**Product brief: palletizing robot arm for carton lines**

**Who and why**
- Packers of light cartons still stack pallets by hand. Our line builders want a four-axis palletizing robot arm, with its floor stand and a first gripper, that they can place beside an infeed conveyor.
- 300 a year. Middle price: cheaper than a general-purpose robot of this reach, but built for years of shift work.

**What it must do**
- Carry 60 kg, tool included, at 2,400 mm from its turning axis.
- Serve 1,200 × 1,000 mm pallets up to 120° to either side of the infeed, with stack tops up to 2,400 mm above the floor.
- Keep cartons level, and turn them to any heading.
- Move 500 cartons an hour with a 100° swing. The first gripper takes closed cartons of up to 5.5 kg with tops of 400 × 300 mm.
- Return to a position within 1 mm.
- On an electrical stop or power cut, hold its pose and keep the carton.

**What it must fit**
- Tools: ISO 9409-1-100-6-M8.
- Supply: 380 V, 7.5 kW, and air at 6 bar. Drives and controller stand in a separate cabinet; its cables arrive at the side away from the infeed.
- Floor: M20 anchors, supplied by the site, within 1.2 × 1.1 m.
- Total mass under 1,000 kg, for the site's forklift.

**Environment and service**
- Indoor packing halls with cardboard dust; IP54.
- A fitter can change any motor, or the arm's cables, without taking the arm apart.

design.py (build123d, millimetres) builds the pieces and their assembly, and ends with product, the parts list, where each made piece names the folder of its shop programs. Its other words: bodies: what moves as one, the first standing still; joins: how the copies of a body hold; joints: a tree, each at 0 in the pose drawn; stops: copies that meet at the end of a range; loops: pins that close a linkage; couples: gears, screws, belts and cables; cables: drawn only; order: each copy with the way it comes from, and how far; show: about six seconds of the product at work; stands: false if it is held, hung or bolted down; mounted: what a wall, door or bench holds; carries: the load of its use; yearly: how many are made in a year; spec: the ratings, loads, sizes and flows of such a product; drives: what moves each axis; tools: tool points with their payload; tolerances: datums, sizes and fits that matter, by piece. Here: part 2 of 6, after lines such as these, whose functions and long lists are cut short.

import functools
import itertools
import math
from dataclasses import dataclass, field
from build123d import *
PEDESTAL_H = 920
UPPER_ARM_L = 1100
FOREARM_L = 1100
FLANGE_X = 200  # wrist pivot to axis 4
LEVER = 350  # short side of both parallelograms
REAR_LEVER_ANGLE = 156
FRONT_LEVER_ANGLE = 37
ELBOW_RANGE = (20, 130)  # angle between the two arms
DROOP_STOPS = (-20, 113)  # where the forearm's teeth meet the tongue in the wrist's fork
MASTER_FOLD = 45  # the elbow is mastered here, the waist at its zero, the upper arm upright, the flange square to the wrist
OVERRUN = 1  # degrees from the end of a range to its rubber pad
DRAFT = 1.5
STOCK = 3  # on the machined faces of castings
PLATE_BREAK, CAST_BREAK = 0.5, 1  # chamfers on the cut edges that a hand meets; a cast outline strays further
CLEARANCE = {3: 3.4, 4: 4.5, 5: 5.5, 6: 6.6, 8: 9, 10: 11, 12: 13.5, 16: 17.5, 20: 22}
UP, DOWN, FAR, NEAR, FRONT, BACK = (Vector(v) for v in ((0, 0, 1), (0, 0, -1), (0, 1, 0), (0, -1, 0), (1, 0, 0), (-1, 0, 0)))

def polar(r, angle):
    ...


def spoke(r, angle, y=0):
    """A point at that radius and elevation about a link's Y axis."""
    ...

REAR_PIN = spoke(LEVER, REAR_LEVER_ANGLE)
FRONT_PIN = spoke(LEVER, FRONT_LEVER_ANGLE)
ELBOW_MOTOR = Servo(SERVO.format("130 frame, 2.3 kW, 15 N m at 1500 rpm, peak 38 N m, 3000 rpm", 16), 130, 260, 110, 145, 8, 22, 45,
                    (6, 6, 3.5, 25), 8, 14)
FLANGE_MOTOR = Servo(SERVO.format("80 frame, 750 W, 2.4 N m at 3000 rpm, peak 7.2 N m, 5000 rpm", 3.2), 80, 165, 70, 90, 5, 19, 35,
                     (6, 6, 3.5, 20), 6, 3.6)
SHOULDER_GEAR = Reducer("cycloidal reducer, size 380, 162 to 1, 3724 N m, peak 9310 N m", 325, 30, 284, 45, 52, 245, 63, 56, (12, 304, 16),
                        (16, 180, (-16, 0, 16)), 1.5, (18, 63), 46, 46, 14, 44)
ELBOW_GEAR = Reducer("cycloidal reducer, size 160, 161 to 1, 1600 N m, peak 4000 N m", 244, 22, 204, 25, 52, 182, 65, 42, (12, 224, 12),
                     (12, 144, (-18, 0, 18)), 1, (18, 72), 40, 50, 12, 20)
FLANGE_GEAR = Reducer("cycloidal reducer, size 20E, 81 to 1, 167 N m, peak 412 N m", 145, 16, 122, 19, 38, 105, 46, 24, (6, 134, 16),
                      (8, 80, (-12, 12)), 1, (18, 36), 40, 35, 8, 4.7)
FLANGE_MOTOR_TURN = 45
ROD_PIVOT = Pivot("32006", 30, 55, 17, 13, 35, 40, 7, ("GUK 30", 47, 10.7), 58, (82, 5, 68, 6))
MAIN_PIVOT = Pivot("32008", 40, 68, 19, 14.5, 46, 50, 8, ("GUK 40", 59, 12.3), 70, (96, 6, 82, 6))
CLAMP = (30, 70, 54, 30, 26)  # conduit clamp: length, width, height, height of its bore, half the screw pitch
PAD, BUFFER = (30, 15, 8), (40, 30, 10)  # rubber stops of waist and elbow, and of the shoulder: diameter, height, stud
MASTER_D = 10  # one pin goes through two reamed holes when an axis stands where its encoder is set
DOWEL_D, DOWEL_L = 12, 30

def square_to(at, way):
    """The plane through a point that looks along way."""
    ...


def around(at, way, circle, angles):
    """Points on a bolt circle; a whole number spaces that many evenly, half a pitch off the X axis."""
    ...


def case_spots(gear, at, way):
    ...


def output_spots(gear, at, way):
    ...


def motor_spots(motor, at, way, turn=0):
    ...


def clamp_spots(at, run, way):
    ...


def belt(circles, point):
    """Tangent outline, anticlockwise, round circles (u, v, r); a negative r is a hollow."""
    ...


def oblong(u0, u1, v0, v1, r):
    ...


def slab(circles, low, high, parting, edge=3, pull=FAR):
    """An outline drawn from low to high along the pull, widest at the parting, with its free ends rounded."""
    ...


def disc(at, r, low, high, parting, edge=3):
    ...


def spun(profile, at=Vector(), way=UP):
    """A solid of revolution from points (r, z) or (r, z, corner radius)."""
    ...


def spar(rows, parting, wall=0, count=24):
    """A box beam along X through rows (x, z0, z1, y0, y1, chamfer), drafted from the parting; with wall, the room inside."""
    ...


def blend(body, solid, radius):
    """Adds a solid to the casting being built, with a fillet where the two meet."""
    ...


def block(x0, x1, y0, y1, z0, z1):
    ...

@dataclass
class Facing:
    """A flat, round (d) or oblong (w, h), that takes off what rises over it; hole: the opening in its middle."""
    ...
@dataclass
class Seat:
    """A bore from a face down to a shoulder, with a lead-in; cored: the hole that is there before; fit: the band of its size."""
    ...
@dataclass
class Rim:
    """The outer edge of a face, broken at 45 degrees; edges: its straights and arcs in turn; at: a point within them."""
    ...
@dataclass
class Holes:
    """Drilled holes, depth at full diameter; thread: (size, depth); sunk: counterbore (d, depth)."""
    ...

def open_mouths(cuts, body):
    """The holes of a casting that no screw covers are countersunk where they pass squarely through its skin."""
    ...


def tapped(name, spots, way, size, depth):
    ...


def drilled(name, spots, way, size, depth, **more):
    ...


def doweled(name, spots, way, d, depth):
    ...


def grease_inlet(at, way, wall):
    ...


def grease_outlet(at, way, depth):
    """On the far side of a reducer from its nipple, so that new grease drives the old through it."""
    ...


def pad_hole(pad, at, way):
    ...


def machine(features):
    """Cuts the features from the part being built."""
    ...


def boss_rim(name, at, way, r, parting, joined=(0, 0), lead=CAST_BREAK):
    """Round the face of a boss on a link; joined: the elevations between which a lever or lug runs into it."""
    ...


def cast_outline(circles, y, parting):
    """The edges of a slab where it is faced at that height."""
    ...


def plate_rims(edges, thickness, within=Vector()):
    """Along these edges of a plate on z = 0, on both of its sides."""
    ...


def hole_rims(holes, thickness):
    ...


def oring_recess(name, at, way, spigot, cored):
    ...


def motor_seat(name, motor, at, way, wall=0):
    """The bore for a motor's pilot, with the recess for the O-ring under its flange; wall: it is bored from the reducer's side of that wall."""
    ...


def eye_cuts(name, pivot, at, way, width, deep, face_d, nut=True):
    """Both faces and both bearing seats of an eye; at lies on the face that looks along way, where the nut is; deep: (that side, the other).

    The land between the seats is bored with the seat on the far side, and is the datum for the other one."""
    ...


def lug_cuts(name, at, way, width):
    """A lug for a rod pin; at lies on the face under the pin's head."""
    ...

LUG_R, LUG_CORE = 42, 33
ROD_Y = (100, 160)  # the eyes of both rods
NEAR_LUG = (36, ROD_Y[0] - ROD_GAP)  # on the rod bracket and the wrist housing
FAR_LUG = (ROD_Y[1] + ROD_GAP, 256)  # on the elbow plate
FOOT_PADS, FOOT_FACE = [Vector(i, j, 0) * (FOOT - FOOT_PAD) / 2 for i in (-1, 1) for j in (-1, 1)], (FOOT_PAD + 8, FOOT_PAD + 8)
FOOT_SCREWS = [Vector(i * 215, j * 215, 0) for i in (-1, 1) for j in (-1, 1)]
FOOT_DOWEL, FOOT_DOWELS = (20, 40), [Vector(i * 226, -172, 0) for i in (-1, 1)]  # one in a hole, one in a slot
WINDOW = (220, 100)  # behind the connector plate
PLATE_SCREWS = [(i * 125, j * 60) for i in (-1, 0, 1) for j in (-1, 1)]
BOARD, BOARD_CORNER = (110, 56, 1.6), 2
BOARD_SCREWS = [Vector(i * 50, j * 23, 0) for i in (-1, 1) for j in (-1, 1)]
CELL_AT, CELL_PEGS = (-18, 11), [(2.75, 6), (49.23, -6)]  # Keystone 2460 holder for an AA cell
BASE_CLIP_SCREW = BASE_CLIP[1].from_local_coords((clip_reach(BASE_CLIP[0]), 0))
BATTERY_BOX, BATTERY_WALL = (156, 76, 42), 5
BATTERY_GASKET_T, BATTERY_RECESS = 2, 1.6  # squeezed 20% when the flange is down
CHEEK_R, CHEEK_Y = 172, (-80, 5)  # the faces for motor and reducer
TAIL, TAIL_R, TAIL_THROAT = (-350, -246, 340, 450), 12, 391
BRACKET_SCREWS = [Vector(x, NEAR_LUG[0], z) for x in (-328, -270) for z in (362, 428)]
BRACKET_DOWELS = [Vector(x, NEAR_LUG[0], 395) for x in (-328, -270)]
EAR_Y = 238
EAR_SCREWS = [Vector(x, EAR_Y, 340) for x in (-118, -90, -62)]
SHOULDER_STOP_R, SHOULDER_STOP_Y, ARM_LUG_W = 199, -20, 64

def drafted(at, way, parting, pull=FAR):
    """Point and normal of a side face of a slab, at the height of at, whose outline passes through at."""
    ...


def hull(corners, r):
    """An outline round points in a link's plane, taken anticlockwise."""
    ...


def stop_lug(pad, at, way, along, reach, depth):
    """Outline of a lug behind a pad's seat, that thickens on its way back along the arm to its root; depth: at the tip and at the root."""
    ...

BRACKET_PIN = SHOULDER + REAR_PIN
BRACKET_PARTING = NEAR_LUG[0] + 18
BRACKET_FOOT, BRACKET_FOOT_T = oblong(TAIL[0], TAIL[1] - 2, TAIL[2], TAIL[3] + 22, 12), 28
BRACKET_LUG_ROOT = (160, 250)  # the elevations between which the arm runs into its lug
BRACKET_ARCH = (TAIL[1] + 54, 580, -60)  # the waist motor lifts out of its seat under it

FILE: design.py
@functools.cache
def rod_bracket_body():
    x, z = BRACKET_PIN.X, BRACKET_PIN.Z
    with BuildPart() as body:
        add(slab(BRACKET_FOOT, NEAR_LUG[0] - STOCK, NEAR_LUG[0] + BRACKET_FOOT_T + STOCK, BRACKET_PARTING, 2))
        blend(body, slab([(TAIL[0] + 16, TAIL[3] + 12, 12), (TAIL[1] - 18, TAIL[3] + 12, 12), BRACKET_ARCH, (x, z, LUG_R - 5), (-285, 575, 55)],
                         NEAR_LUG[0] + 3, NEAR_LUG[1] - 4, BRACKET_PARTING, 4), 5)
        add(slab([(-300, 492, 26), (-274, 604, 12), (-296, 572, 26)], NEAR_LUG[1] - 34, NEAR_LUG[1], NEAR_LUG[1], 5), mode=Mode.SUBTRACT)
        add(slab([(-238, 644, 11), (x - 58, z - 31, 15)], NEAR_LUG[1] - 34, NEAR_LUG[1], NEAR_LUG[1], 5), mode=Mode.SUBTRACT)
        blend(body, disc(BRACKET_PIN, LUG_R, NEAR_LUG[0] - STOCK, NEAR_LUG[1] + STOCK, BRACKET_PARTING, 2), 5)
    return body.part


def lug_core(at, low, high, parting):
    return disc(at, LUG_CORE / 2, low - 25, high + 25, parting, 0)


def rod_bracket_rooms():
    return [lug_core(BRACKET_PIN, *NEAR_LUG, BRACKET_PARTING)]


ROD_BRACKET_CUTS = [
    drilled("clamping holes", [Vector(x, NEAR_LUG[1] - 34, z) for x, z in ((-300, 495), (-294, 572), (-234, 646), (-173, 673))], FAR, 8, 30,
            first=True),
    *lug_cuts("lug", BRACKET_PIN + FAR * NEAR_LUG[0], NEAR, NEAR_LUG[1] - NEAR_LUG[0]),
    Facing("foot", Vector((TAIL[0] + TAIL[1]) / 2, NEAR_LUG[0], (TAIL[2] + TAIL[3]) / 2 + 11), NEAR, (TAIL[1] - TAIL[0] + 8, TAIL[3] - TAIL[2] + 30)),
    *[Facing("spot face", p + FAR * BRACKET_FOOT_T, FAR, 26) for p in BRACKET_SCREWS],
    drilled("foot screws", BRACKET_SCREWS, NEAR, 12, BRACKET_FOOT_T + 1), doweled("dowels", BRACKET_DOWELS, NEAR, DOWEL_D, DOWEL_L / 2 + 2),
    boss_rim("lug head face", BRACKET_PIN + FAR * NEAR_LUG[0], NEAR, LUG_R, BRACKET_PARTING, BRACKET_LUG_ROOT),
    boss_rim("lug inner face", BRACKET_PIN + FAR * NEAR_LUG[1], FAR, LUG_R, BRACKET_PARTING),
    Rim("foot", BRACKET_DOWELS[0], NEAR, cast_outline([BRACKET_FOOT[-1], *BRACKET_FOOT[:-1]], NEAR_LUG[0], BRACKET_PARTING)[1:-2]),
]


def make_rod_bracket():
    with BuildPart() as bracket:
        add(rod_bracket_body())
        add(rod_bracket_rooms(), mode=Mode.SUBTRACT)
        machine(ROD_BRACKET_CUTS + open_mouths(ROD_BRACKET_CUTS, rod_bracket_body()))
    return bracket.part


# ---------------------------------------------------------------- upper arm
UPPER_PARTING = 152
UPPER_WALL = 11
UPPER_FAR = 225
HUB_R, HUB_SEAT = 150, CHEEK_Y[1] + SHOULDER_GEAR.out_l
HUB_FLOOR = HUB_SEAT + 35
HUB_OPENING, HUB_COVER_D, HUB_COVER_Y, HUB_COVER_SCREWS = 212, 244, 216, (5, 229, 6)
ELBOW_Y = (-75, 55)  # the forearm's faces for motor and reducer
HEAD_R, HEAD_SEAT, HEAD_FAR = 125, ELBOW_Y[1] + ELBOW_GEAR.out_l, 195
HEAD_FLOOR, HEAD_RECESS = HEAD_SEAT + 30, 190
HEAD = FRONT * UPPER_ARM_L
STUB_SCREWS = (8, 76, 6)
UPPER_ROWS = [(30, -134, 128, 36, UPPER_FAR, 24), (200, -112, 110, 36, UPPER_FAR, 20), (330, -102, 93, 56, UPPER_FAR, 22),
              (480, -99, 94, 84, UPPER_FAR, 24), (700, -97, 89, 86, UPPER_FAR, 24), (790, -97, 87, 86, UPPER_FAR, 23),
              (955, -97, 97, 86, UPPER_FAR, 20)]  # the back dips where the rear rod's upper eye comes near while the front pad gives
UPPER_WINDOWS = [(Vector(635, 83, 0), NEAR), (Vector(500, UPPER_FAR, 0), FAR)]  # black covers over the ovals that hold the core
OVAL, OVAL_SCREWS = (132, 66), [(-55, 0), (55, 0)]
UPPER_CLAMPS = [Vector(x, UPPER_FAR, 0) for x in (185, 795)]
CLAMP_PLATE, CLAMP_PLATE_T, CLAMP_PLATE_X = (110, 74), 2, 30  # under each; the clamp stands so far from its middle
HUB_PORT = spoke(1, -78)  # a round opening in the front of the hub
ARM_LUG_X = (SHOULDER_STOP_R - 22, SHOULDER_STOP_R + 24)
ROD_HOLLOW = (331, 68, 56)  # in the arm's back, for the rear rod's eye while the rear pad gives: x, floor, radius
ELBOW_STOP_R, ELBOW_LUG_Z, ELBOW_STOP_Y = 185, -48, 68
OPEN_STOP_ANGLE = 160  # about the elbow, of the flank that stops the forearm's tail
ELBOW_MASTER = (172, -27)  # radius and angle in the forearm
BOLT_ROOM = (24, 12)  # for the head of a pinion's draw bolt
SHOULDER_OUTLET, ELBOW_OUTLET = spoke(45, -90, HUB_SEAT + 18), HEAD + spoke(66, -120, HEAD_FLOOR)  # the first lies behind the hub's plug


def elbow_stop_outline():
    """The lug on the upper arm between the forearm's two pads."""
    folded = 180 + ELBOW_RANGE[0] - OVERRUN
    flanks = [(spoke(ELBOW_STOP_R, folded) + spoke(PAD[1] - ELBOW_LUG_Z + 6, folded - 90), folded),
              (spoke(ELBOW_STOP_R, OPEN_STOP_ANGLE) + spoke(6, OPEN_STOP_ANGLE + 90), OPEN_STOP_ANGLE)]
    return hull([HEAD + at + spoke(side * PAD[0] / 2, angle) for (at, angle), sides in zip(flanks, ((-1, 1), (1, -1))) for side in sides], 6)


def rod_hollow(wall=0):
    x, floor, r = ROD_HOLLOW
    rim = [(r + wall + abs(y - UPPER_PARTING) * math.tan(math.radians(DRAFT)), y) for y in (20, UPPER_PARTING, UPPER_FAR + 10)]
    return spun([(0, rim[0][1]), *rim, (0, rim[-1][1])], Vector(x, 0, floor + r), FAR)


@functools.cache
def upper_arm_body():
    rim = HUB_SEAT - 6 - STOCK
    lean = lambda y: abs(y - UPPER_PARTING) * math.tan(math.radians(DRAFT))
    with BuildPart() as body:
        add(spar(UPPER_ROWS, UPPER_PARTING))
        add(rod_hollow(), mode=Mode.SUBTRACT)
        add(slab([(0, 0, 240)], -40, 120, -40, 0) & block(-300, 100, -50, HUB_SEAT + 2, -300, 300), mode=Mode.SUBTRACT)
        add(disc(Vector(), CHEEK_R + 8, 0, HUB_SEAT + 2, 0, 5), mode=Mode.SUBTRACT)
        add(slab(oblong(-300, UPPER_ROWS[-1][0] - 1, -300, 300, 10), 0, 260, UPPER_PARTING, 0), mode=Mode.INTERSECT)
        add(spun([(0, rim), (HUB_R - 12, rim, 3), (HUB_R - lean(rim + 14), rim + 14, 8), (HUB_R, UPPER_PARTING),
                  (HUB_R - lean(UPPER_FAR - 22), UPPER_FAR - 22, 20), (HUB_R - 21, UPPER_FAR + 2 + STOCK, 3), (0, UPPER_FAR + 2 + STOCK)],
                  Vector(), FAR))
        add(slab([(915, -76, 14), (HEAD.X, 0, HEAD_R - 3), (915, 76, 14)], HEAD_SEAT - 3, HEAD_FAR - 3, UPPER_PARTING, 5))
        blend(body, disc(HEAD, HEAD_R, HEAD_SEAT - 6 - STOCK, HEAD_FAR, UPPER_PARTING, 3), 3)
        add(disc(HEAD, HEAD_RECESS / 2 + 2, HEAD_FLOOR + STOCK, HEAD_FAR + 1, HEAD_FAR + 1, 3), mode=Mode.SUBTRACT)
        lug_w = ARM_LUG_W / 2 + lean(SHOULDER_STOP_Y) - lean(HUB_SEAT)
        add(slab(oblong(*ARM_LUG_X, -lug_w, lug_w, 6), SHOULDER_STOP_Y - 22, HUB_SEAT, UPPER_PARTING))
        window, reach = UPPER_WINDOWS[0][0], (OVAL[0] - OVAL[1]) / 2
        blend(body, slab([(window.X + side * reach, 0, OVAL[1] / 2 + 3) for side in (-1, 1)], window.Y, window.Y + 10, UPPER_PARTING, 0), 2)
        blend(body, slab(elbow_stop_outline(), ELBOW_Y[1] + 3, UPPER_ROWS[-1][3] + 6, UPPER_PARTING), 3)
    return body.part


@functools.cache
def upper_arm_room():
    wall, opening = HUB_R - 14, HUB_OPENING / 2
    with BuildPart() as room:
        add(spar(UPPER_ROWS, UPPER_PARTING, UPPER_WALL))
        add(rod_hollow(UPPER_WALL + 2), mode=Mode.SUBTRACT)
        add(spun([(0, 0), (CHEEK_R + 10 + UPPER_WALL, 0), (CHEEK_R + 10 + UPPER_WALL, HUB_SEAT + 16, 10), (wall + 12, HUB_SEAT + 18),
                  (wall - 10, HUB_FLOOR - 2), (wall - 10, 260), (0, 260)], Vector(), FAR), mode=Mode.SUBTRACT)
        add(spun([(0, HUB_SEAT + 18), (66, HUB_SEAT + 18, 6), (72, HUB_FLOOR + STOCK, 3), (108, HUB_FLOOR + STOCK, 3), (114, HUB_SEAT + 22, 5),
                  (wall, HUB_SEAT + 22, 8), (wall, HUB_COVER_Y - 28), (wall - 14, HUB_COVER_Y - 12), (opening, HUB_COVER_Y - 12),
                  (opening - 1.5, UPPER_FAR + 40), (0, UPPER_FAR + 40)], Vector(), FAR))
        add(slab(oblong(900, HEAD.X - HEAD_R + 6, -74, 74, 16), HEAD_SEAT + 12, HEAD_FAR - 18, UPPER_PARTING, 6))
        for at, way in UPPER_WINDOWS:
            add(slab([(at.X - 22, 0, 24), (at.X + 22, 0, 24)], *sorted((UPPER_PARTING + way.Y * 20, UPPER_PARTING + way.Y * 105)), UPPER_PARTING, 0))
        add(spun([(0, wall - 20), (24, wall - 20), (24, HUB_R + 30), (0, HUB_R + 36)], FAR * UPPER_PARTING, HUB_PORT))
    return room.part


UPPER_ARM_CUTS = [
    *[drilled("clamping holes", [Vector(x, y, z) for x, z in itertools.product((250, 530, 840), (-58, 58))], way, 8, 70, first=True)
      for y, way in ((UPPER_FAR, FAR), (UPPER_ROWS[0][3], NEAR))],
    Facing("hub face", FAR * (HUB_SEAT - 6), NEAR, 2 * HUB_R - 10, SHOULDER_GEAR.out_d - 20),
    Seat("shoulder reducer seat", FAR * (HUB_SEAT - 6), NEAR, SHOULDER_GEAR.out_d, 6, fit="H7"),
    Facing("head face", HEAD + FAR * (HEAD_SEAT - 6), NEAR, 2 * HEAD_R + 2, ELBOW_GEAR.out_d - 20),
    Seat("elbow reducer seat", HEAD + FAR * (HEAD_SEAT - 6), NEAR, ELBOW_GEAR.out_d, 6, fit="H7"),
    *[Seat("room for the draw bolt", at, NEAR, *BOLT_ROOM, lead=0) for at in (FAR * HUB_SEAT, HEAD + FAR * HEAD_SEAT)],
    Facing("hub rim", FAR * (UPPER_FAR + 2), FAR, 2 * HUB_R - 30, HUB_OPENING - 6),
    Seat("cover recess", FAR * (UPPER_FAR + 2), FAR, HUB_COVER_D + 2, UPPER_FAR + 2 - HUB_COVER_Y, HUB_OPENING - 6),
    *[Facing("spot face", p, FAR, 27) for p in output_spots(SHOULDER_GEAR, FAR * HUB_FLOOR, FAR)],
    Facing("head floor", HEAD + FAR * HEAD_FLOOR, FAR, ELBOW_GEAR.out_screws[1] + 28),
    Seat("stub pilot", HEAD + FAR * HEAD_FLOOR, FAR, MAIN_PIVOT.shank, 8, fit="H7"),
    drilled("shoulder reducer screws", output_spots(SHOULDER_GEAR, FAR * HUB_SEAT, NEAR), NEAR, SHOULDER_GEAR.out_screws[0],
            HUB_FLOOR - HUB_SEAT + 1),
    drilled("elbow reducer screws", output_spots(ELBOW_GEAR, HEAD + FAR * HEAD_SEAT, NEAR), NEAR, ELBOW_GEAR.out_screws[0],
            HEAD_FLOOR - HEAD_SEAT + 1),
    tapped("stub screws", around(HEAD + FAR * HEAD_FLOOR, FAR, *STUB_SCREWS[1:]), FAR, STUB_SCREWS[0], 17),
    tapped("cover screws", around(FAR * HUB_COVER_Y, FAR, *HUB_COVER_SCREWS[1:]), FAR, HUB_COVER_SCREWS[0], 14),
    *[tapped("oval cover screws", [at + FRONT * x for x, _ in OVAL_SCREWS], way, 4, UPPER_WALL + 6) for at, way in UPPER_WINDOWS],
    tapped("clamp screws", [p for at in UPPER_CLAMPS for p in clamp_spots(at, FRONT, FAR)], FAR, 6, UPPER_WALL + 4),
    grease_outlet(SHOULDER_OUTLET, FAR, SHOULDER_OUTLET.Y - HUB_SEAT + 1), grease_outlet(ELBOW_OUTLET, FAR, HEAD_FLOOR - HEAD_SEAT + 1),
    doweled("shoulder mastering hole", [Vector(ARM_LUG_X[1], SHOULDER_STOP_Y, 0)], FRONT, MASTER_D, ARM_LUG_X[1] - ARM_LUG_X[0]),
    doweled("elbow mastering hole", [HEAD + spoke(ELBOW_MASTER[0], 180 + MASTER_FOLD + ELBOW_MASTER[1], UPPER_ROWS[-1][3])], NEAR, MASTER_D,
            UPPER_WALL),
    boss_rim("head face", HEAD + FAR * (HEAD_SEAT - 6), NEAR, HEAD_R, UPPER_PARTING),
]


def make_upper_arm():
    with BuildPart() as arm:
        add(upper_arm_body())
        add(upper_arm_room(), mode=Mode.SUBTRACT)
        machine(UPPER_ARM_CUTS + open_mouths(UPPER_ARM_CUTS, upper_arm_body()))
    return arm.part


# ---------------------------------------------------------------- forearm
FORE_PARTING = -8
FORE_WALL, ELBOW_WALL = 10, 27  # of the beam, and under the motor
FORE_HUB_R, TIP_R, TIP_Y = 128, 52, 46
TIP = FRONT * FOREARM_L
FORE_ROWS = [(20, -124, 124, -68, 48, 10), (110, -112, 126, -68, 48, 10), (220, -84, 118, -67, 48, 10), (370, -58, 104, -63, 47, 10),
             (600, -44, 84, -56, 45, 10), (850, -42, 62, -48, 43, 10), (FOREARM_L - 10, -44, 44, -41, 41, 10)]
FORE_HATCHES = [Vector(285, 51, 14), Vector(400, -68, 24)]  # covers over the openings that hold the core
HATCH, HATCH_SCREWS = (104, 72), [(i * 43, j * 27) for i in (-1, 1) for j in (-1, 1)]
FORE_CLAMPS = [(Vector(158, -72, 76), spoke(1, -52)), (Vector(695, -58, 18), spoke(1, -10))]
FORE_DRAIN = Vector(950, FORE_PARTING, 0)  # holds the core
WRIST_SHOULDER = 18  # half the land between the wrist's two bearings
# The stops of the levelling linkage lie inside the wrist's fork: a tongue between its cheeks runs between two teeth on the forearm's tip
TONGUE_FACES, TONGUE_R = (-30, 0), TIP_R + 3  # in the wrist: the angles of its two faces, and where it ends
TOOTH_R, TOOTH_Y, TOOTH_BACK = 66, 38, 50  # its back runs out in the tip so many degrees on
ELBOW_GREASE = Vector(0, ELBOW_Y[0], 80)
TAIL_ANGLE = OPEN_STOP_ANGLE + 180 - ELBOW_RANGE[1] - OVERRUN  # of the tip of the pad that ends the elbow's opening
TAIL_ROOT = (154, 206)  # the elevations between which its lug runs into the hub
TAIL_STOP = (spoke(ELBOW_STOP_R, TAIL_ANGLE, ELBOW_STOP_Y) + spoke(PAD[1], TAIL_ANGLE - 90), spoke(1, TAIL_ANGLE + 90), spoke(1, TAIL_ANGLE))
ELBOW_PADS = [drafted(Vector(ELBOW_STOP_R, ELBOW_STOP_Y, ELBOW_LUG_Z), DOWN, FORE_ROWS[0][4] - 6), drafted(*TAIL_STOP[:2], FORE_PARTING)]


def clamp_boss(at, run):
    return [(p.X, p.Z, 19) for p in (at + run.cross(FAR) * side * 19 for side in (-1, 1))]


def tip_tooth(flank, side):
    """Outline of a tooth whose flank runs along that radius of the tip, and which lies to that side of it."""
    corner = lambda r: TIP + spoke(r, flank) + spoke(2, flank + side * 90)
    return hull([corner(TIP_R - 10), corner(TOOTH_R - 2), TIP + spoke(TOOTH_R - 2, flank + side * TOOTH_BACK / 2),
                 TIP + spoke(TIP_R - 10, flank + side * (TOOTH_BACK + 10))], 2)


@functools.cache
def forearm_body():
    with BuildPart() as body:
        add(spar(FORE_ROWS, FORE_PARTING))
        add(disc(Vector(), FORE_HUB_R, ELBOW_Y[0] - STOCK, ELBOW_Y[1] + STOCK, FORE_PARTING, 2))
        add(disc(TIP, TIP_R, -TIP_Y - STOCK, TIP_Y + STOCK, FORE_PARTING, 2))
        for droop, face, side in zip(DROOP_STOPS, TONGUE_FACES, (-1, 1)):
            add(slab(tip_tooth(droop + face, side), -TOOTH_Y, TOOTH_Y, FORE_PARTING, 0))
        for at in FORE_HATCHES:
            blend(body, slab(oblong(at.X - HATCH[0] / 2 - 3, at.X + HATCH[0] / 2 + 3, at.Z - HATCH[1] / 2 - 3, at.Z + HATCH[1] / 2 + 3, 10),
                             *sorted((at.Y * 0.6, at.Y)), FORE_PARTING, 1), 3)
        for at, run in FORE_CLAMPS:
            blend(body, slab(clamp_boss(at, run), at.Y, -30, FORE_PARTING, 2), 5)
        lug = oblong(ELBOW_STOP_R - 32, ELBOW_STOP_R + 32, ELBOW_LUG_Z, ELBOW_LUG_Z + 56, 7)
        blend(body, slab(lug, FORE_ROWS[0][4] - 6, UPPER_ROWS[-1][3] - 3, FORE_PARTING), 5)
        add(slab(oblong(ELBOW_STOP_R - 21, ELBOW_STOP_R + 21, ELBOW_LUG_Z + 22, ELBOW_LUG_Z + 47, 6), ELBOW_Y[1], 90, 90, 3), mode=Mode.SUBTRACT)
        add(slab(stop_lug(PAD, *TAIL_STOP, 100, (40, 86)), -30, UPPER_ROWS[-1][3] - 2, FORE_PARTING))
        add(disc(Vector(), ELBOW_STOP_R - 34, ELBOW_Y[1] + STOCK, 100, 100, 3) & block(-300, 0, 0, 100, -300, 300), mode=Mode.SUBTRACT)
    return body.part


def eye_core(at, pivot, low, high, parting):
    return disc(at, pivot.outside / 2 - 3 - STOCK, low - 25, high + 25, parting, 0)


@functools.cache
def forearm_rooms():
    seat, pilot = ELBOW_GEAR.case_d / 2 - STOCK, ELBOW_MOTOR.pilot / 2 - STOCK
    step = ELBOW_Y[1] - ELBOW_GEAR.spigot_l + 1
    gear = spun([(0, ELBOW_Y[0] - 35), (pilot - 1.5, ELBOW_Y[0] - 35), (pilot, ELBOW_Y[0] + ELBOW_WALL), (seat - 4, ELBOW_Y[0] + ELBOW_WALL, 8),
                 (seat - 4, step), (seat, step), (seat - 2, ELBOW_Y[1] + 35), (0, ELBOW_Y[1] + 35)], Vector(), FAR)
    with BuildPart() as beam:
        add(spar(FORE_ROWS, FORE_PARTING, FORE_WALL))
        add([Solid.make_cylinder(r, 300, square_to(at + NEAR * 150, FAR)) for at, r in ((Vector(), FORE_HUB_R - 2), (TIP, TIP_R + 4))],
            mode=Mode.SUBTRACT)
        for at in FORE_HATCHES:
            add(slab(oblong(at.X - 34, at.X + 34, at.Z - 20, at.Z + 20, 12), *sorted((at.Y * 0.2, at.Y * 1.5)), FORE_PARTING, 0))
        add(spun([(0, 0), (13, 0), (13, 64), (0, 68)], FORE_DRAIN, DOWN))
    return [gear, beam.part, eye_core(TIP, MAIN_PIVOT, -TIP_Y, TIP_Y, FORE_PARTING)]


FOREARM_CUTS = [
    drilled("clamping holes", [Vector(x, ELBOW_Y[1] - 6, z) for x, z in ((238, -48), (520, 20), (800, 10), (1010, 2))], FAR, 8, 120,
            first=True),
    Facing("reducer face", FAR * ELBOW_Y[1], FAR, 2 * FORE_HUB_R + 2, ELBOW_GEAR.case_d - 12),
    Seat("elbow reducer seat", FAR * ELBOW_Y[1], FAR, ELBOW_GEAR.case_d, ELBOW_GEAR.spigot_l + 2, ELBOW_GEAR.case_d - 16, fit="H7"),
    Facing("motor face", FAR * ELBOW_Y[0], NEAR, 2 * FORE_HUB_R + 2, ELBOW_MOTOR.pilot - 10),
    *motor_seat("elbow motor", ELBOW_MOTOR, FAR * ELBOW_Y[0], NEAR, ELBOW_WALL),
    *eye_cuts("tip", MAIN_PIVOT, TIP + FAR * TIP_Y, FAR, 2 * TIP_Y, (TIP_Y - WRIST_SHOULDER,) * 2, 2 * TIP_R + 2, nut=False),
    tapped("reducer screws", case_spots(ELBOW_GEAR, FAR * ELBOW_Y[1], FAR), FAR, ELBOW_GEAR.case_screws[0], 32),
    tapped("motor screws", motor_spots(ELBOW_MOTOR, FAR * ELBOW_Y[0], NEAR), NEAR, ELBOW_MOTOR.screw, 17),
    grease_inlet(ELBOW_GREASE, NEAR, ELBOW_WALL),
    *[tapped("hatch screws", [at + Vector(u, 0, v) for u, v in HATCH_SCREWS], FAR if at.Y > 0 else NEAR, 4, 22) for at in FORE_HATCHES],
    tapped("clamp screws", [p for at, run in FORE_CLAMPS for p in clamp_spots(at, run, NEAR)], NEAR, 6, 21),
    *[pad_hole(PAD, *seat) for seat in ELBOW_PADS],
    doweled("mastering hole", [spoke(*ELBOW_MASTER, FORE_ROWS[0][4])], FAR, MASTER_D, FORE_ROWS[0][4] - FORE_ROWS[0][3]),
    boss_rim("reducer face", FAR * ELBOW_Y[1], FAR, FORE_HUB_R, FORE_PARTING, TAIL_ROOT),
    boss_rim("motor face", FAR * ELBOW_Y[0], NEAR, FORE_HUB_R, FORE_PARTING),
    *[boss_rim("tip face", TIP + way * TIP_Y, way, TIP_R, FORE_PARTING) for way in (FAR, NEAR)],
]


def make_forearm():
    with BuildPart() as arm:
        add(forearm_body())
        add(forearm_rooms(), mode=Mode.SUBTRACT)
        machine(FOREARM_CUTS + open_mouths(FOREARM_CUTS, forearm_body()))
    return arm.part


# ---------------------------------------------------------------- elbow plate
PLATE_PARTING = 235
PLATE_Y = (230, 254)
PLATE_HUB_R, PLATE_HUB_Y = 56, (205, 281)
PLATE_RISE = spoke(1, FRONT_LEVER_ANGLE + 90)
PLATE_PAD = spoke(264, FRONT_LEVER_ANGLE, PLATE_PARTING + 12) + PLATE_RISE * 52  # a facet at 45 degrees for the conduit's clamp
PLATE_CLAMP = (PLATE_PAD, (PLATE_RISE + NEAR).normalized(), (PLATE_RISE + FAR).normalized())
PLATE_SEATS = (36, 28)  # depth of the outer and the inner bearing seat
LEVER_ROOT = 54  # the front lever runs into the hub over so many degrees to each side


@functools.cache
def elbow_plate_body():
    at = lambda r, angle, size: (*polar(r, angle), size)
    with BuildPart() as body:
        add(slab([(0, 0, PLATE_HUB_R - 3), at(LEVER, FRONT_LEVER_ANGLE, LUG_R - 11), (-18, 292, -200), at(LEVER, REAR_LEVER_ANGLE, LUG_R - 9)],
                 *PLATE_Y, PLATE_PARTING, 4))
        blend(body, slab([(0, 0, PLATE_HUB_R - 8), at(LEVER, FRONT_LEVER_ANGLE, LUG_R - 16)], HEAD_FAR + 13, PLATE_PARTING, PLATE_PARTING, 6), 8)
        pad = [PLATE_PAD + spoke(u, FRONT_LEVER_ANGLE) + PLATE_RISE * v for u, v in ((-32, 7), (-40, -28), (40, -28), (32, 7))]
        add(slab([(p.X, p.Z, 4) for p in pad], PLATE_PARTING - 13, PLATE_Y[1] + 4, PLATE_PARTING, 1).split(Plane(PLATE_PAD, z_dir=PLATE_CLAMP[2]),
                Keep.BOTTOM))
        add(slab([at(96, FRONT_LEVER_ANGLE, 28), at(275, FRONT_LEVER_ANGLE, 17)], PLATE_PARTING + 1, PLATE_Y[1] + 1, 300, 5), mode=Mode.SUBTRACT)
        add(slab([at(100, REAR_LEVER_ANGLE - 6, 27), at(275, REAR_LEVER_ANGLE, 20)], PLATE_Y[1] - 10, PLATE_Y[1] + 1, 300, 4), mode=Mode.SUBTRACT)
        blend(body, disc(Vector(), PLATE_HUB_R, PLATE_HUB_Y[0] - STOCK, PLATE_HUB_Y[1] + STOCK, PLATE_PARTING, 2), 5)
        for pin in (FRONT_PIN, REAR_PIN):
            blend(body, disc(pin, LUG_R, FAR_LUG[0] - STOCK, FAR_LUG[1] + STOCK, PLATE_PARTING, 2), 2.5)
    return body.part


def elbow_plate_rooms():
    return [eye_core(Vector(), MAIN_PIVOT, *PLATE_HUB_Y, PLATE_PARTING), *(lug_core(pin, *FAR_LUG, PLATE_PARTING) for pin in (FRONT_PIN, REAR_PIN))]


def elbow_plate_rims():
    root = (FRONT_LEVER_ANGLE - LEVER_ROOT, FRONT_LEVER_ANGLE + LEVER_ROOT)
    rims = [boss_rim("hub face", FAR * PLATE_HUB_Y[1], FAR, PLATE_HUB_R, PLATE_PARTING),
            boss_rim("hub face", FAR * PLATE_HUB_Y[0], NEAR, PLATE_HUB_R, PLATE_PARTING, root)]
    for name, angle in (("front lug", FRONT_LEVER_ANGLE), ("rear lug", REAR_LEVER_ANGLE)):
        rims += [boss_rim(f"{name} head face", spoke(LEVER, angle, FAR_LUG[1]), FAR, LUG_R, PLATE_PARTING, lead=PLATE_BREAK),
                 boss_rim(f"{name} inner face", spoke(LEVER, angle, FAR_LUG[0]), NEAR, LUG_R, PLATE_PARTING)]
    return rims


ELBOW_PLATE_CUTS = [
    drilled("clamping holes", [spoke(r, a, PLATE_Y[1]) for r,
                               a in ((110, FRONT_LEVER_ANGLE), (265, FRONT_LEVER_ANGLE), (110, REAR_LEVER_ANGLE - 5), (265, REAR_LEVER_ANGLE))], FAR,
                               8, 52, first=True),
    *eye_cuts("hub", MAIN_PIVOT, FAR * PLATE_HUB_Y[1], FAR, PLATE_HUB_Y[1] - PLATE_HUB_Y[0], PLATE_SEATS, 2 * PLATE_HUB_R + 2),
    *lug_cuts("front lug", FRONT_PIN + FAR * FAR_LUG[1], FAR, FAR_LUG[1] - FAR_LUG[0]),
    *lug_cuts("rear lug", REAR_PIN + FAR * FAR_LUG[1], FAR, FAR_LUG[1] - FAR_LUG[0]),
    tapped("cap screws", around(FAR * PLATE_HUB_Y[1], FAR, *MAIN_PIVOT.cap[2:]), FAR, MAIN_PIVOT.cap[1], 15),
    tapped("clamp screws", clamp_spots(*PLATE_CLAMP), PLATE_CLAMP[2], 6, 15),
    *elbow_plate_rims(),
]


def make_elbow_plate():
    with BuildPart() as plate:
        add(elbow_plate_body())
        add(elbow_plate_rooms(), mode=Mode.SUBTRACT)
        machine(ELBOW_PLATE_CUTS + open_mouths(ELBOW_PLATE_CUTS, elbow_plate_body()))
    return plate.part


# ---------------------------------------------------------------- rods
ROD_MID = sum(ROD_Y) / 2
EYE_R, ROD_T, ROD_WEB, ROD_RIM = 42, 44, 12, 9
EYE_SEATS = (29, 25)  # depth on the cap's side and on the seal's
FRONT_ROD_DEPTH, FRONT_ROD_BOSSES = 48, [Vector(x, 0, 0) for x in (85, 315, 550, 785, 1015)]
BOW, BOW_R, REAR_ROD_DEPTH = 100, 1200, 72
REAR_ROD_BOSSES = [Vector(x, 0, z) for x, z in ((95, 30), (550, BOW), (1005, 30))]


def rod_body(outline, channel, bosses, boss_r, length):
    with BuildPart() as body:
        add(slab(outline, ROD_MID - ROD_T / 2, ROD_MID + ROD_T / 2, ROD_MID, 3))
        add(slab(channel, ROD_MID + ROD_WEB / 2, ROD_Y[1], 300, 4), mode=Mode.SUBTRACT)
        add(slab(channel, ROD_Y[0], ROD_MID - ROD_WEB / 2, 0, 4), mode=Mode.SUBTRACT)
        for at, r in zip(bosses, boss_r):
            add(disc(at, r, ROD_MID - ROD_T / 2 + 4, ROD_MID + ROD_T / 2 - 4, ROD_MID, 2))
        for x in (0, length):
            blend(body, disc(FRONT * x, EYE_R, ROD_Y[0] - STOCK, ROD_Y[1] + STOCK, ROD_MID, 2), 8)
    return body.part


@functools.cache
def front_rod_body():
    bar = lambda inset, end: [(end, 0, FRONT_ROD_DEPTH / 2 - inset), (FOREARM_L - end, 0, FRONT_ROD_DEPTH / 2 - inset)]
    return rod_body(bar(0, 0), bar(ROD_RIM, FRONT_ROD_BOSSES[0].X), FRONT_ROD_BOSSES, [20] * 5, FOREARM_L)


@functools.cache
def rear_rod_body():
    mid, half = UPPER_ARM_L / 2, REAR_ROD_DEPTH / 2
    bar = lambda inset, x, z, r: [(x, z, r), (mid, BOW - half - BOW_R, -BOW_R - inset), (UPPER_ARM_L - x, z, r),
                                  (mid, BOW + half - BOW_R, BOW_R - inset)]
    return rod_body(bar(0, 0, 0, 30), bar(ROD_RIM, REAR_ROD_BOSSES[0].X, REAR_ROD_BOSSES[0].Z, 20), REAR_ROD_BOSSES, [26, 31, 26], UPPER_ARM_L)


def rod_rooms(length):
    return [eye_core(FRONT * x, ROD_PIVOT, *ROD_Y, ROD_MID) for x in (0, length)]

def rod_cuts(bosses, far_cap, near_cap):
    """far_cap, near_cap: where the eye lies whose cap is on that side."""
    ends = ((Vector(far_cap, ROD_Y[1], 0), FAR), (Vector(near_cap, ROD_Y[0], 0), NEAR))
    return [drilled("boss holes", [at + FAR * (ROD_MID + ROD_T / 2 - 4) for at in bosses], FAR, 8, ROD_T, first=True),
            *[cut for at, way in ends for cut in eye_cuts("eye", ROD_PIVOT, at, way, ROD_Y[1] - ROD_Y[0], EYE_SEATS, 2 * EYE_R + 2)],
            *[tapped("cap screws", around(at, way, *ROD_PIVOT.cap[2:]), way, ROD_PIVOT.cap[1], 13) for at, way in ends],
            *[boss_rim("eye face", Vector(x, y, 0), way, EYE_R, ROD_MID) for x in (far_cap, near_cap) for y, way in zip(ROD_Y, (NEAR, FAR))]]


REAR_ROD_CUTS = rod_cuts(REAR_ROD_BOSSES, 0, UPPER_ARM_L)
FRONT_ROD_CUTS = rod_cuts(FRONT_ROD_BOSSES, FOREARM_L, 0)


def make_rear_rod():
    with BuildPart() as rod:
        add(rear_rod_body())
        add(rod_rooms(UPPER_ARM_L), mode=Mode.SUBTRACT)
        machine(REAR_ROD_CUTS + open_mouths(REAR_ROD_CUTS, rear_rod_body()))
    return rod.part


def make_front_rod():
    with BuildPart() as rod:
        add(front_rod_body())
        add(rod_rooms(FOREARM_L), mode=Mode.SUBTRACT)
        machine(FRONT_ROD_CUTS + open_mouths(FRONT_ROD_CUTS, front_rod_body()))
    return rod.part


# ---------------------------------------------------------------- wrist housing
FORK_Y = (TIP_Y + 4, NEAR_LUG[1])
FORK_R = 50
BOWL_R, BOWL_WALL, BOWL_Z = FORK_Y[1], 12, (-50, 14)
WRIST_Z = -82  # face for the reducer's flange; the motor stands on z = 0
AXIS_4 = FRONT * FLANGE_X
SHIELD_EDGE = Plane((FLANGE_X, 0, 84), z_dir=(*polar(-0.8, 60), 1))  # it rises toward the lever
SHIELD_TAPER = (40, 200, 14)  # from, to, and by how much it draws in
NECK_ROWS = [(36, 208, 278, 2, 72, 33), (100, 218, 288, 14, 84, 32), (160, 244, 302, 36, 89, 22), (205, 250, 310, 40, 90, 18)]  # z, x, x, y, y, corner
RIB_Y = (60, 91)
NUT_WELL, MOTOR_FLOOR = 20, 20
WRIST_CLAMP = Vector(102, -FORK_Y[1] + 2, -9)
VALVE_SCREWS = [Vector(x, -BOWL_R - 4, -16) for x in (190, 230)]
SPARE_PADS, SPARE_PAD_Y, SPARE_HOLES_Z = (92, 152), FORK_Y[1], (-10, -32)  # on the far cheek, for a user's bracket
WRIST_GREASE = AXIS_4 + Vector(*polar(49, 225), 0)
WRIST_NECK_R, FLANGE_MASTER_D = FLANGE_GEAR.flange_d / 2 + 2, 6  # a gauge with two pins takes one hole here and one in the tool flange


@functools.cache
def wrist_housing_body():
    pin = (FRONT_PIN.X, FRONT_PIN.Z)
    with BuildPart() as body:
        add(spun([(0, WRIST_Z - 7), (WRIST_NECK_R, WRIST_Z - 1.8), (WRIST_NECK_R + 1, BOWL_Z[0] - 10, 6), (BOWL_R, BOWL_Z[0] + 4, 8),
                  (BOWL_R, SHIELD_TAPER[0], 200), (BOWL_R - SHIELD_TAPER[2], SHIELD_TAPER[1]), (0, SHIELD_TAPER[1])], AXIS_4))
        split(bisect_by=SHIELD_EDGE, keep=Keep.BOTTOM)
        add(block(FLANGE_X - BOWL_R - 2, FLANGE_X + 56, -120, 0, BOWL_Z[1] + 14, 300), mode=Mode.SUBTRACT)
        add(block(FLANGE_X - BOWL_R - 2, FLANGE_X - 20, -1, RIB_Y[0] + 2, BOWL_Z[1] + 14, 300), mode=Mode.SUBTRACT)
        blend(body, Solid.make_loft([belt(oblong(*row), lambda u, v, z=z: Vector(u, v, z)) for z, *row in NECK_ROWS]), 8)
        add(slab([(0, 0, FORK_R - 8), (190, BOWL_Z[0] + 14, 12), (190, BOWL_Z[1] - 10, 12), (130, 14, 12)], -FORK_Y[1] + 2, FORK_Y[1] - 3, 0, 5))
        add(slab([(0, 0, 28), (185, 0, 14), (*pin, 28)], *RIB_Y, 0, 9))
        add(slab([(84, 36, 5), (150, 36, 6), (156, 92, 6)], 40, 110, 110, 0), mode=Mode.SUBTRACT)
        add(disc(Vector(), FORK_R, -FORK_Y[1] - STOCK, FORK_Y[1] + STOCK, 0, 2))
        add(disc(FRONT_PIN, LUG_R + 1, NEAR_LUG[0] - STOCK, NEAR_LUG[1] + STOCK, sum(NEAR_LUG) / 2, 2))
        add(slab(oblong(VALVE_SCREWS[0].X - 14, VALVE_SCREWS[1].X + 14, -32, 2, 6), VALVE_SCREWS[0].Y, -60, 0, 2))
        for x in SPARE_PADS:
            add(slab([(x, z, 10) for z in SPARE_HOLES_Z], RIB_Y[0], SPARE_PAD_Y, 0, 1))
    return body.part


@functools.cache
def wrist_housing_rooms():
    inside, seat, pilot = BOWL_R - BOWL_WALL, FLANGE_GEAR.case_d / 2 - STOCK, FLANGE_MOTOR.pilot / 2 - STOCK
    bowl = spun([(0, WRIST_Z - 40), (seat, WRIST_Z - 32), (seat, -MOTOR_FLOOR, 6), (pilot, -MOTOR_FLOOR), (pilot, STOCK), (inside, STOCK, 5),
                 (inside, SHIELD_TAPER[0]), (inside - 12, 110), (inside - 26, 163), (0, 163)], AXIS_4)
    with BuildPart() as gap:
        add(block(-90, FLANGE_X - BOWL_R - 1, -FORK_Y[0], FORK_Y[0], -90, 100))
        with BuildSketch(Plane.XZ):
            heel = polar(TOOTH_R + 3, TONGUE_FACES[0])
            Polygon((0, 0), heel, (FLANGE_X, heel[1]), polar(FLANGE_X, TONGUE_FACES[1]), align=None)
            Circle(TONGUE_R, mode=Mode.SUBTRACT)
        extrude(amount=FORK_Y[0], both=True, mode=Mode.SUBTRACT)
    return [bowl, gap.part,
            disc(Vector(), MAIN_PIVOT.shank / 2 - STOCK, -FORK_Y[1] - 25, FORK_Y[1] + 25, 0, 0), lug_core(FRONT_PIN, *NEAR_LUG, 0)]


WRIST_HOUSING_CUTS = [
    *[drilled("clamping holes", [Vector(x, way.Y * FORK_Y[1], z) for x, z in spots], way, 8, depth, first=True)
      for way, spots, depth in ((FAR, ((100, 78), (225, 170)), 50), *((way, ((72, -20),), FORK_Y[1] + 1) for way in (FAR, NEAR)))],
    Facing("reducer face", AXIS_4 + UP * WRIST_Z, DOWN, FLANGE_GEAR.flange_d + 8, FLANGE_GEAR.case_d - 8),
    Seat("reducer seat", AXIS_4 + UP * WRIST_Z, DOWN, FLANGE_GEAR.case_d, FLANGE_GEAR.spigot_l + 2, FLANGE_GEAR.case_d - 8, fit="H7"),
    Seat("motor pilot", AXIS_4 + DOWN * MOTOR_FLOOR, DOWN, FLANGE_MOTOR.pilot, MOTOR_FLOOR + 4, FLANGE_MOTOR.pilot - 8, 0, "H7"),
    Facing("motor face", AXIS_4, UP, 114, FLANGE_MOTOR.pilot), oring_recess("motor", AXIS_4, UP, FLANGE_MOTOR.pilot, FLANGE_MOTOR.pilot),
    *[cut for way in (FAR, NEAR) for cut in (Facing("fork face", way * FORK_Y[1], way, 2 * FORK_R + 2, MAIN_PIVOT.shank - 14),
                                             Seat("shaft bore", way * FORK_Y[1], way, MAIN_PIVOT.shank, FORK_Y[1] - FORK_Y[0] + 1,
                                                  MAIN_PIVOT.shank - 14, 0.8 if way == FAR else 0, "H7"),
                                             tapped("cap screws", around(way * FORK_Y[1], way, *MAIN_PIVOT.cap[2:]), way, MAIN_PIVOT.cap[1], 15))],
    Seat("nut well", NEAR * FORK_Y[1], NEAR, MAIN_PIVOT.well, NUT_WELL, MAIN_PIVOT.shank - 2),
    *lug_cuts("lever", FRONT_PIN + FAR * NEAR_LUG[0], NEAR, NEAR_LUG[1] - NEAR_LUG[0]),
    tapped("reducer screws", case_spots(FLANGE_GEAR, AXIS_4 + UP * WRIST_Z, DOWN), DOWN, FLANGE_GEAR.case_screws[0], 17),
    tapped("motor screws", motor_spots(FLANGE_MOTOR, AXIS_4, UP, FLANGE_MOTOR_TURN), UP, FLANGE_MOTOR.screw, 12),
    grease_inlet(WRIST_GREASE, UP, MOTOR_FLOOR),
    doweled("mastering hole", [AXIS_4 + Vector(-WRIST_NECK_R - 0.5, 0, WRIST_Z + 10)], BACK, FLANGE_MASTER_D, 7),
    tapped("clamp screws", clamp_spots(WRIST_CLAMP, FRONT, NEAR), NEAR, 6, 15), tapped("valve bracket screws", VALVE_SCREWS, NEAR, 6, 14),
    tapped("spare threads", [Vector(x, SPARE_PAD_Y, z) for x in SPARE_PADS for z in SPARE_HOLES_Z], FAR, 5, 10),
    *[boss_rim("fork face", way * FORK_Y[1], way, FORK_R, 0) for way in (FAR, NEAR)],
    *[boss_rim("lever face", FRONT_PIN + FAR * y, way, LUG_R + 1, sum(NEAR_LUG) / 2) for y, way in zip(NEAR_LUG, (NEAR, FAR))],
    Rim("reducer face", AXIS_4 + UP * WRIST_Z, DOWN, [Edge.make_circle(WRIST_NECK_R, square_to(AXIS_4 + UP * WRIST_Z, UP))]),
]


def make_wrist_housing():
    with BuildPart() as housing:
        add(wrist_housing_body())
        add(wrist_housing_rooms(), mode=Mode.SUBTRACT)
        machine(WRIST_HOUSING_CUTS + open_mouths(WRIST_HOUSING_CUTS, wrist_housing_body()))
    return housing.part


# ---------------------------------------------------------------- pedestal
TUBE, TUBE_WALL, TUBE_R = 75, 5, 8
PEDESTAL_W = 675  # over the legs
PEDESTAL_PLATE, PEDESTAL_CORNER = 20, 5
TOP_W = 715
TOP_FACING = 2  # the seats for the robot's four feet are milled into the top plate after welding
TOP_Z = PEDESTAL_H + TOP_FACING - PEDESTAL_PLATE
LEG_L = TOP_Z - PEDESTAL_PLATE
LEG_AT = (PEDESTAL_W - TUBE) / 2
RAIL_L = PEDESTAL_W - 2 * TUBE
RAIL_Z = (PEDESTAL_PLATE + TUBE / 2, 461, TOP_Z - TUBE / 2)
STRIP, STRIP_X = (270, 960), 385
ANCHORS = [(90, y) for y in (-420, -140, 140, 420)]
GUSSET, GUSSET_TIP = (135, 470, 12), 12
VENT_D = 6
GUSSET_OUTLINE = [(GUSSET_TIP, 0), (GUSSET[0], 0), (GUSSET[0], GUSSET_TIP), (GUSSET_TIP, GUSSET[1]), (0, GUSSET[1]), (0, GUSSET_TIP)]
TOP_OPENINGS = [(0, 0, 220), (BASE_CLIP_SCREW.X, BASE_CLIP_SCREW.Y, 40)]  # for a hand and a driver, into the base from below
TOP_SEAT = UP * (PEDESTAL_PLATE - TOP_FACING)
TOP_PLATE_CUTS = [
    drilled("clamping holes", [Vector(i * 110, j * 110, PEDESTAL_PLATE) for i in (-1, 1) for j in (-1, 1)], UP, 8, PEDESTAL_PLATE + 1,
            first=True),
    *[Facing("foot seat", at + TOP_SEAT, UP, FOOT_FACE, rise=TOP_FACING) for at in FOOT_PADS],
    drilled("foot screws", [p + TOP_SEAT for p in FOOT_SCREWS], UP, 20, PEDESTAL_PLATE),
    doweled("dowels", [p + TOP_SEAT for p in FOOT_DOWELS], UP, FOOT_DOWEL[0], PEDESTAL_PLATE),
]


def pedestal_rims(size):
    w, h = size
    return plate_rims(belt(oblong(-w / 2, w / 2, -h / 2, h / 2, PEDESTAL_CORNER), Vector).edges(), PEDESTAL_PLATE)


ANCHOR_HOLES = [(x, y, CLEARANCE[20]) for x, y in ANCHORS]
STRIP_EDGES = [*pedestal_rims(STRIP), *hole_rims(ANCHOR_HOLES, PEDESTAL_PLATE)]
STRIP_HOLES = drilled("clamping holes", [Vector(LEG_AT - STRIP_X, side * LEG_AT, PEDESTAL_PLATE) for side in (-1, 1)], UP, 8, PEDESTAL_PLATE + 1,
                      first=True)  # inside the legs
TOP_PLATE_EDGES = [*pedestal_rims((TOP_W, TOP_W)), *hole_rims(TOP_OPENINGS, PEDESTAL_PLATE)]
GUSSET_EDGES = plate_rims([Edge.make_line(a, b) for a, b in itertools.pairwise(GUSSET_OUTLINE[1:5])], GUSSET[2])  # the others lie in the welds


def vent(length):
    return [Holes("vent", [Vector(0, -TUBE / 2, length / 2 + 100)], NEAR, VENT_D, TUBE_WALL + 1)]


def square_tube(length):
    with BuildPart() as tube:
        with BuildSketch():
            RectangleRounded(TUBE, TUBE, TUBE_R)
            RectangleRounded(TUBE - 2 * TUBE_WALL, TUBE - 2 * TUBE_WALL, TUBE_R - TUBE_WALL, mode=Mode.SUBTRACT)
        extrude(amount=length)
        machine(vent(length))
    return tube.part


def make_leg():
    return square_tube(LEG_L)


def make_rail():
    return square_tube(RAIL_L)


def make_gusset():
    with BuildPart() as gusset:
        with BuildSketch():
            Polygon(*GUSSET_OUTLINE, align=None)
        extrude(amount=GUSSET[2])
        machine(GUSSET_EDGES)
    return gusset.part


def plate(size, thickness, corner, holes=(), cuts=()):
    """An oblong plate on z = 0; holes: (x, y, d) or (x, y, (w, h))."""
    with BuildPart() as part:
        with BuildSketch():
            RectangleRounded(*size, corner)
            for x, y, d in holes:
                with Locations((x, y)):
                    RectangleRounded(*d, 3, mode=Mode.SUBTRACT) if isinstance(d, tuple) else Circle(d / 2, mode=Mode.SUBTRACT)
        extrude(amount=thickness)
        machine(cuts)
    return part.part


def make_foot_strip():
    return plate(STRIP, PEDESTAL_PLATE, PEDESTAL_CORNER, ANCHOR_HOLES, [STRIP_HOLES, *STRIP_EDGES])


def make_top_plate():
    return plate((TOP_W, TOP_W), PEDESTAL_PLATE, PEDESTAL_CORNER, TOP_OPENINGS, TOP_PLATE_EDGES + TOP_PLATE_CUTS)


# ---------------------------------------------------------------- sheet pieces
CONNECTOR_PLATE, CONNECTOR_PLATE_T = (268, 138), 4
GASKET_T, GASKET_SPACER = 6, (5.3, 8, 4)  # closed-cell foam, squeezed 33% down to the spacers round the screws
SOCKET = (43, 113, 29)  # heavy-duty connector, size 16B: flange and height
SOCKET_CUTOUT, SOCKET_SCREWS = (35, 86), [(i * 16, j * 51.5) for i in (-1, 1) for j in (-1, 1)]
SOCKETS = [Pos(-68, 0), Pos(42, 24) * Rot(0, 0, 90)]  # power, encoders
AIR_INLETS, AIR_INLET_D = [(40, -30), (76, -30)], 14
CONNECTOR_PLATE_HOLES = [(*p, CLEARANCE[5]) for p in PLATE_SCREWS] + [(*p, AIR_INLET_D + 0.5) for p in AIR_INLETS] + [
    (SOCKETS[0].position.X, SOCKETS[0].position.Y, SOCKET_CUTOUT), (SOCKETS[1].position.X, SOCKETS[1].position.Y, SOCKET_CUTOUT[::-1])]
CONNECTOR_PLATE_TAPS = [tapped("socket screws", [(at * Pos(x, y, CONNECTOR_PLATE_T)).position for at in SOCKETS for x, y in SOCKET_SCREWS], UP, 4,
                               CONNECTOR_PLATE_T + 2)]
GASKET_HOLES = [(*p, GASKET_SPACER[1] + 0.2) for p in PLATE_SCREWS] + [(0, 0, WINDOW)]
HATCH_T = 2
HATCH_HOLES = [(*p, CLEARANCE[4]) for p in HATCH_SCREWS]
HUB_COVER_T, HUB_PLUG_D, HUB_PLUG_AT = 3, 75, (0, 66)
HUB_COVER_HOLES = [(p.X, p.Y, CLEARANCE[HUB_COVER_SCREWS[0]]) for p in around(Vector(), UP, *HUB_COVER_SCREWS[1:])] + [(*HUB_PLUG_AT, HUB_PLUG_D)]
HARNESS_PLATE_T = 6
HARNESS_OUTLINE = [(-215, 345, 22), (-60, 340, 18), (-62, 440, 18), (-140, 490, 40), (-262, 505, 22), (-335, 435, 16),
                   (-290, 360, 24)]  # in the turret's X and Z
ARM_SOCKET_AT, ARM_SOCKET = Vector(-95, EAR_Y + HARNESS_PLATE_T, 394), (50, 16, 24)  # thread, its length, and the barrel that takes the plug
ARM_PLUG_BEND, ARM_PLUG_NOSE = (34, 30), 30  # of the curved elbow: radius and where it starts; the straight that takes the conduit
HARNESS_SPARES = [(x, z, CLEARANCE[8]) for x, z in ((-185, 487), (-220, 487), (-305, 450), (-305, 420))]
HARNESS_HOLES = [*[(p.X, p.Z, CLEARANCE[8]) for p in EAR_SCREWS], *HARNESS_SPARES, (ARM_SOCKET_AT.X, ARM_SOCKET_AT.Z, ARM_SOCKET[0] + 0.5)]
HARNESS_EDGES = [*plate_rims(belt(HARNESS_OUTLINE, Vector).edges(), HARNESS_PLATE_T, Vector(ARM_SOCKET_AT.X, ARM_SOCKET_AT.Z)),
                 *hole_rims(HARNESS_SPARES, HARNESS_PLATE_T)]
VALVE_BRACKET, VALVE_BRACKET_T, VALVE_Z = (70, 105, 44), 4, 14  # width, shelf, leg
VALVE_AT = Vector(0, -68, 0)  # on the shelf
VALVE_HOLES = [Vector(13, j * 22.75, 0) for j in (-1, 1)]


def make_connector_plate():
    return plate(CONNECTOR_PLATE, CONNECTOR_PLATE_T, 6, CONNECTOR_PLATE_HOLES, CONNECTOR_PLATE_TAPS)


def make_connector_gasket():
    return plate(CONNECTOR_PLATE, GASKET_T, 6, GASKET_HOLES)


def make_battery_gasket():
    return plate([side - 1 for side in BATTERY_BOX[:2]], BATTERY_GASKET_T, 9, [(0, 0, tuple(side - 2 * BATTERY_WALL for side in BATTERY_BOX[:2]))])


def make_hatch_cover():
    return plate(HATCH, HATCH_T, 7, HATCH_HOLES)


def make_clamp_plate():
    return plate(CLAMP_PLATE, CLAMP_PLATE_T, 6, [(-CLAMP_PLATE_X, side * CLAMP[4], CLEARANCE[6]) for side in (-1, 1)])


def make_oval_cover():
    with BuildPart() as cover:
        with BuildSketch():
            SlotOverall(*OVAL)
            with Locations(*OVAL_SCREWS):
                Circle(CLEARANCE[4] / 2, mode=Mode.SUBTRACT)
        extrude(amount=HATCH_T)
    return cover.part


def make_hub_cover():
    with BuildPart() as cover:
        with BuildSketch():
            Circle(HUB_COVER_D / 2)
            for x, y, d in HUB_COVER_HOLES:
                with Locations((x, y)):
                    Circle(d / 2, mode=Mode.SUBTRACT)
        extrude(amount=HUB_COVER_T)
    return cover.part


def make_harness_plate():
    with BuildPart() as part:
        with BuildSketch():
            add(Face(belt(HARNESS_OUTLINE, Vector)))
            for x, y, d in HARNESS_HOLES:
                with Locations((x, y)):
                    Circle(d / 2, mode=Mode.SUBTRACT)
        extrude(amount=HARNESS_PLATE_T, dir=UP)
        machine(HARNESS_EDGES)
    return part.part


def bent(points, thickness, plane, width):
    """A strip along its middle line, with inside radii of one thickness."""
    with BuildPart() as strip:
        with BuildSketch(plane):
            with BuildLine():
                middle = FilletPolyline(*points, radius=1.5 * thickness)
            trace(middle, line_width=thickness)
        extrude(amount=width / 2, both=True)
    return strip.part


def make_valve_bracket():
    """The shelf's top is z = 0, the leg's back is y = 0."""
    (width, shelf, leg), t = VALVE_BRACKET, VALVE_BRACKET_T
    with BuildPart() as bracket:
        add(bent([(-t / 2, -leg), (-t / 2, -t / 2), (-shelf, -t / 2)], t, Plane.YZ, width))
        with Locations(*[VALVE_AT + p for p in VALVE_HOLES]):
            Cylinder(CLEARANCE[4] / 2, 3 * t, mode=Mode.SUBTRACT)
        with Locations(*[Location((i * (VALVE_SCREWS[1].X - VALVE_SCREWS[0].X) / 2, 0, VALVE_SCREWS[0].Z - VALVE_Z), (90, 0, 0)) for i in (-1, 1)]):
            Cylinder(CLEARANCE[6] / 2, 3 * t, mode=Mode.SUBTRACT)
    return bracket.part


def make_battery_board():
    return plate(BOARD[:2], BOARD[2], BOARD_CORNER, [*((p.X, p.Y, 3.2) for p in BOARD_SCREWS),
                                                     *((CELL_AT[0] + x, CELL_AT[1] + y, 2.64) for x, y in CELL_PEGS)])


# ---------------------------------------------------------------- turned pieces
SLIP = 0.03  # taken off a shaft or spigot that is pushed in by hand
SPIGOT_PLAY = 0.08  # of the reducers in their seats, H7/h7
JOURNAL_PLAY, JOURNAL_GRIP = 0.02, 0.02  # g6 under inner rings that a lock nut clamps; m5 under those that turn with their shaft
NUT_PITCH = 1.5
EDGE, SPACER_EDGE = 0.8, 0.3
CENTRE_HOLE = 3.5  # deep, 60 degrees
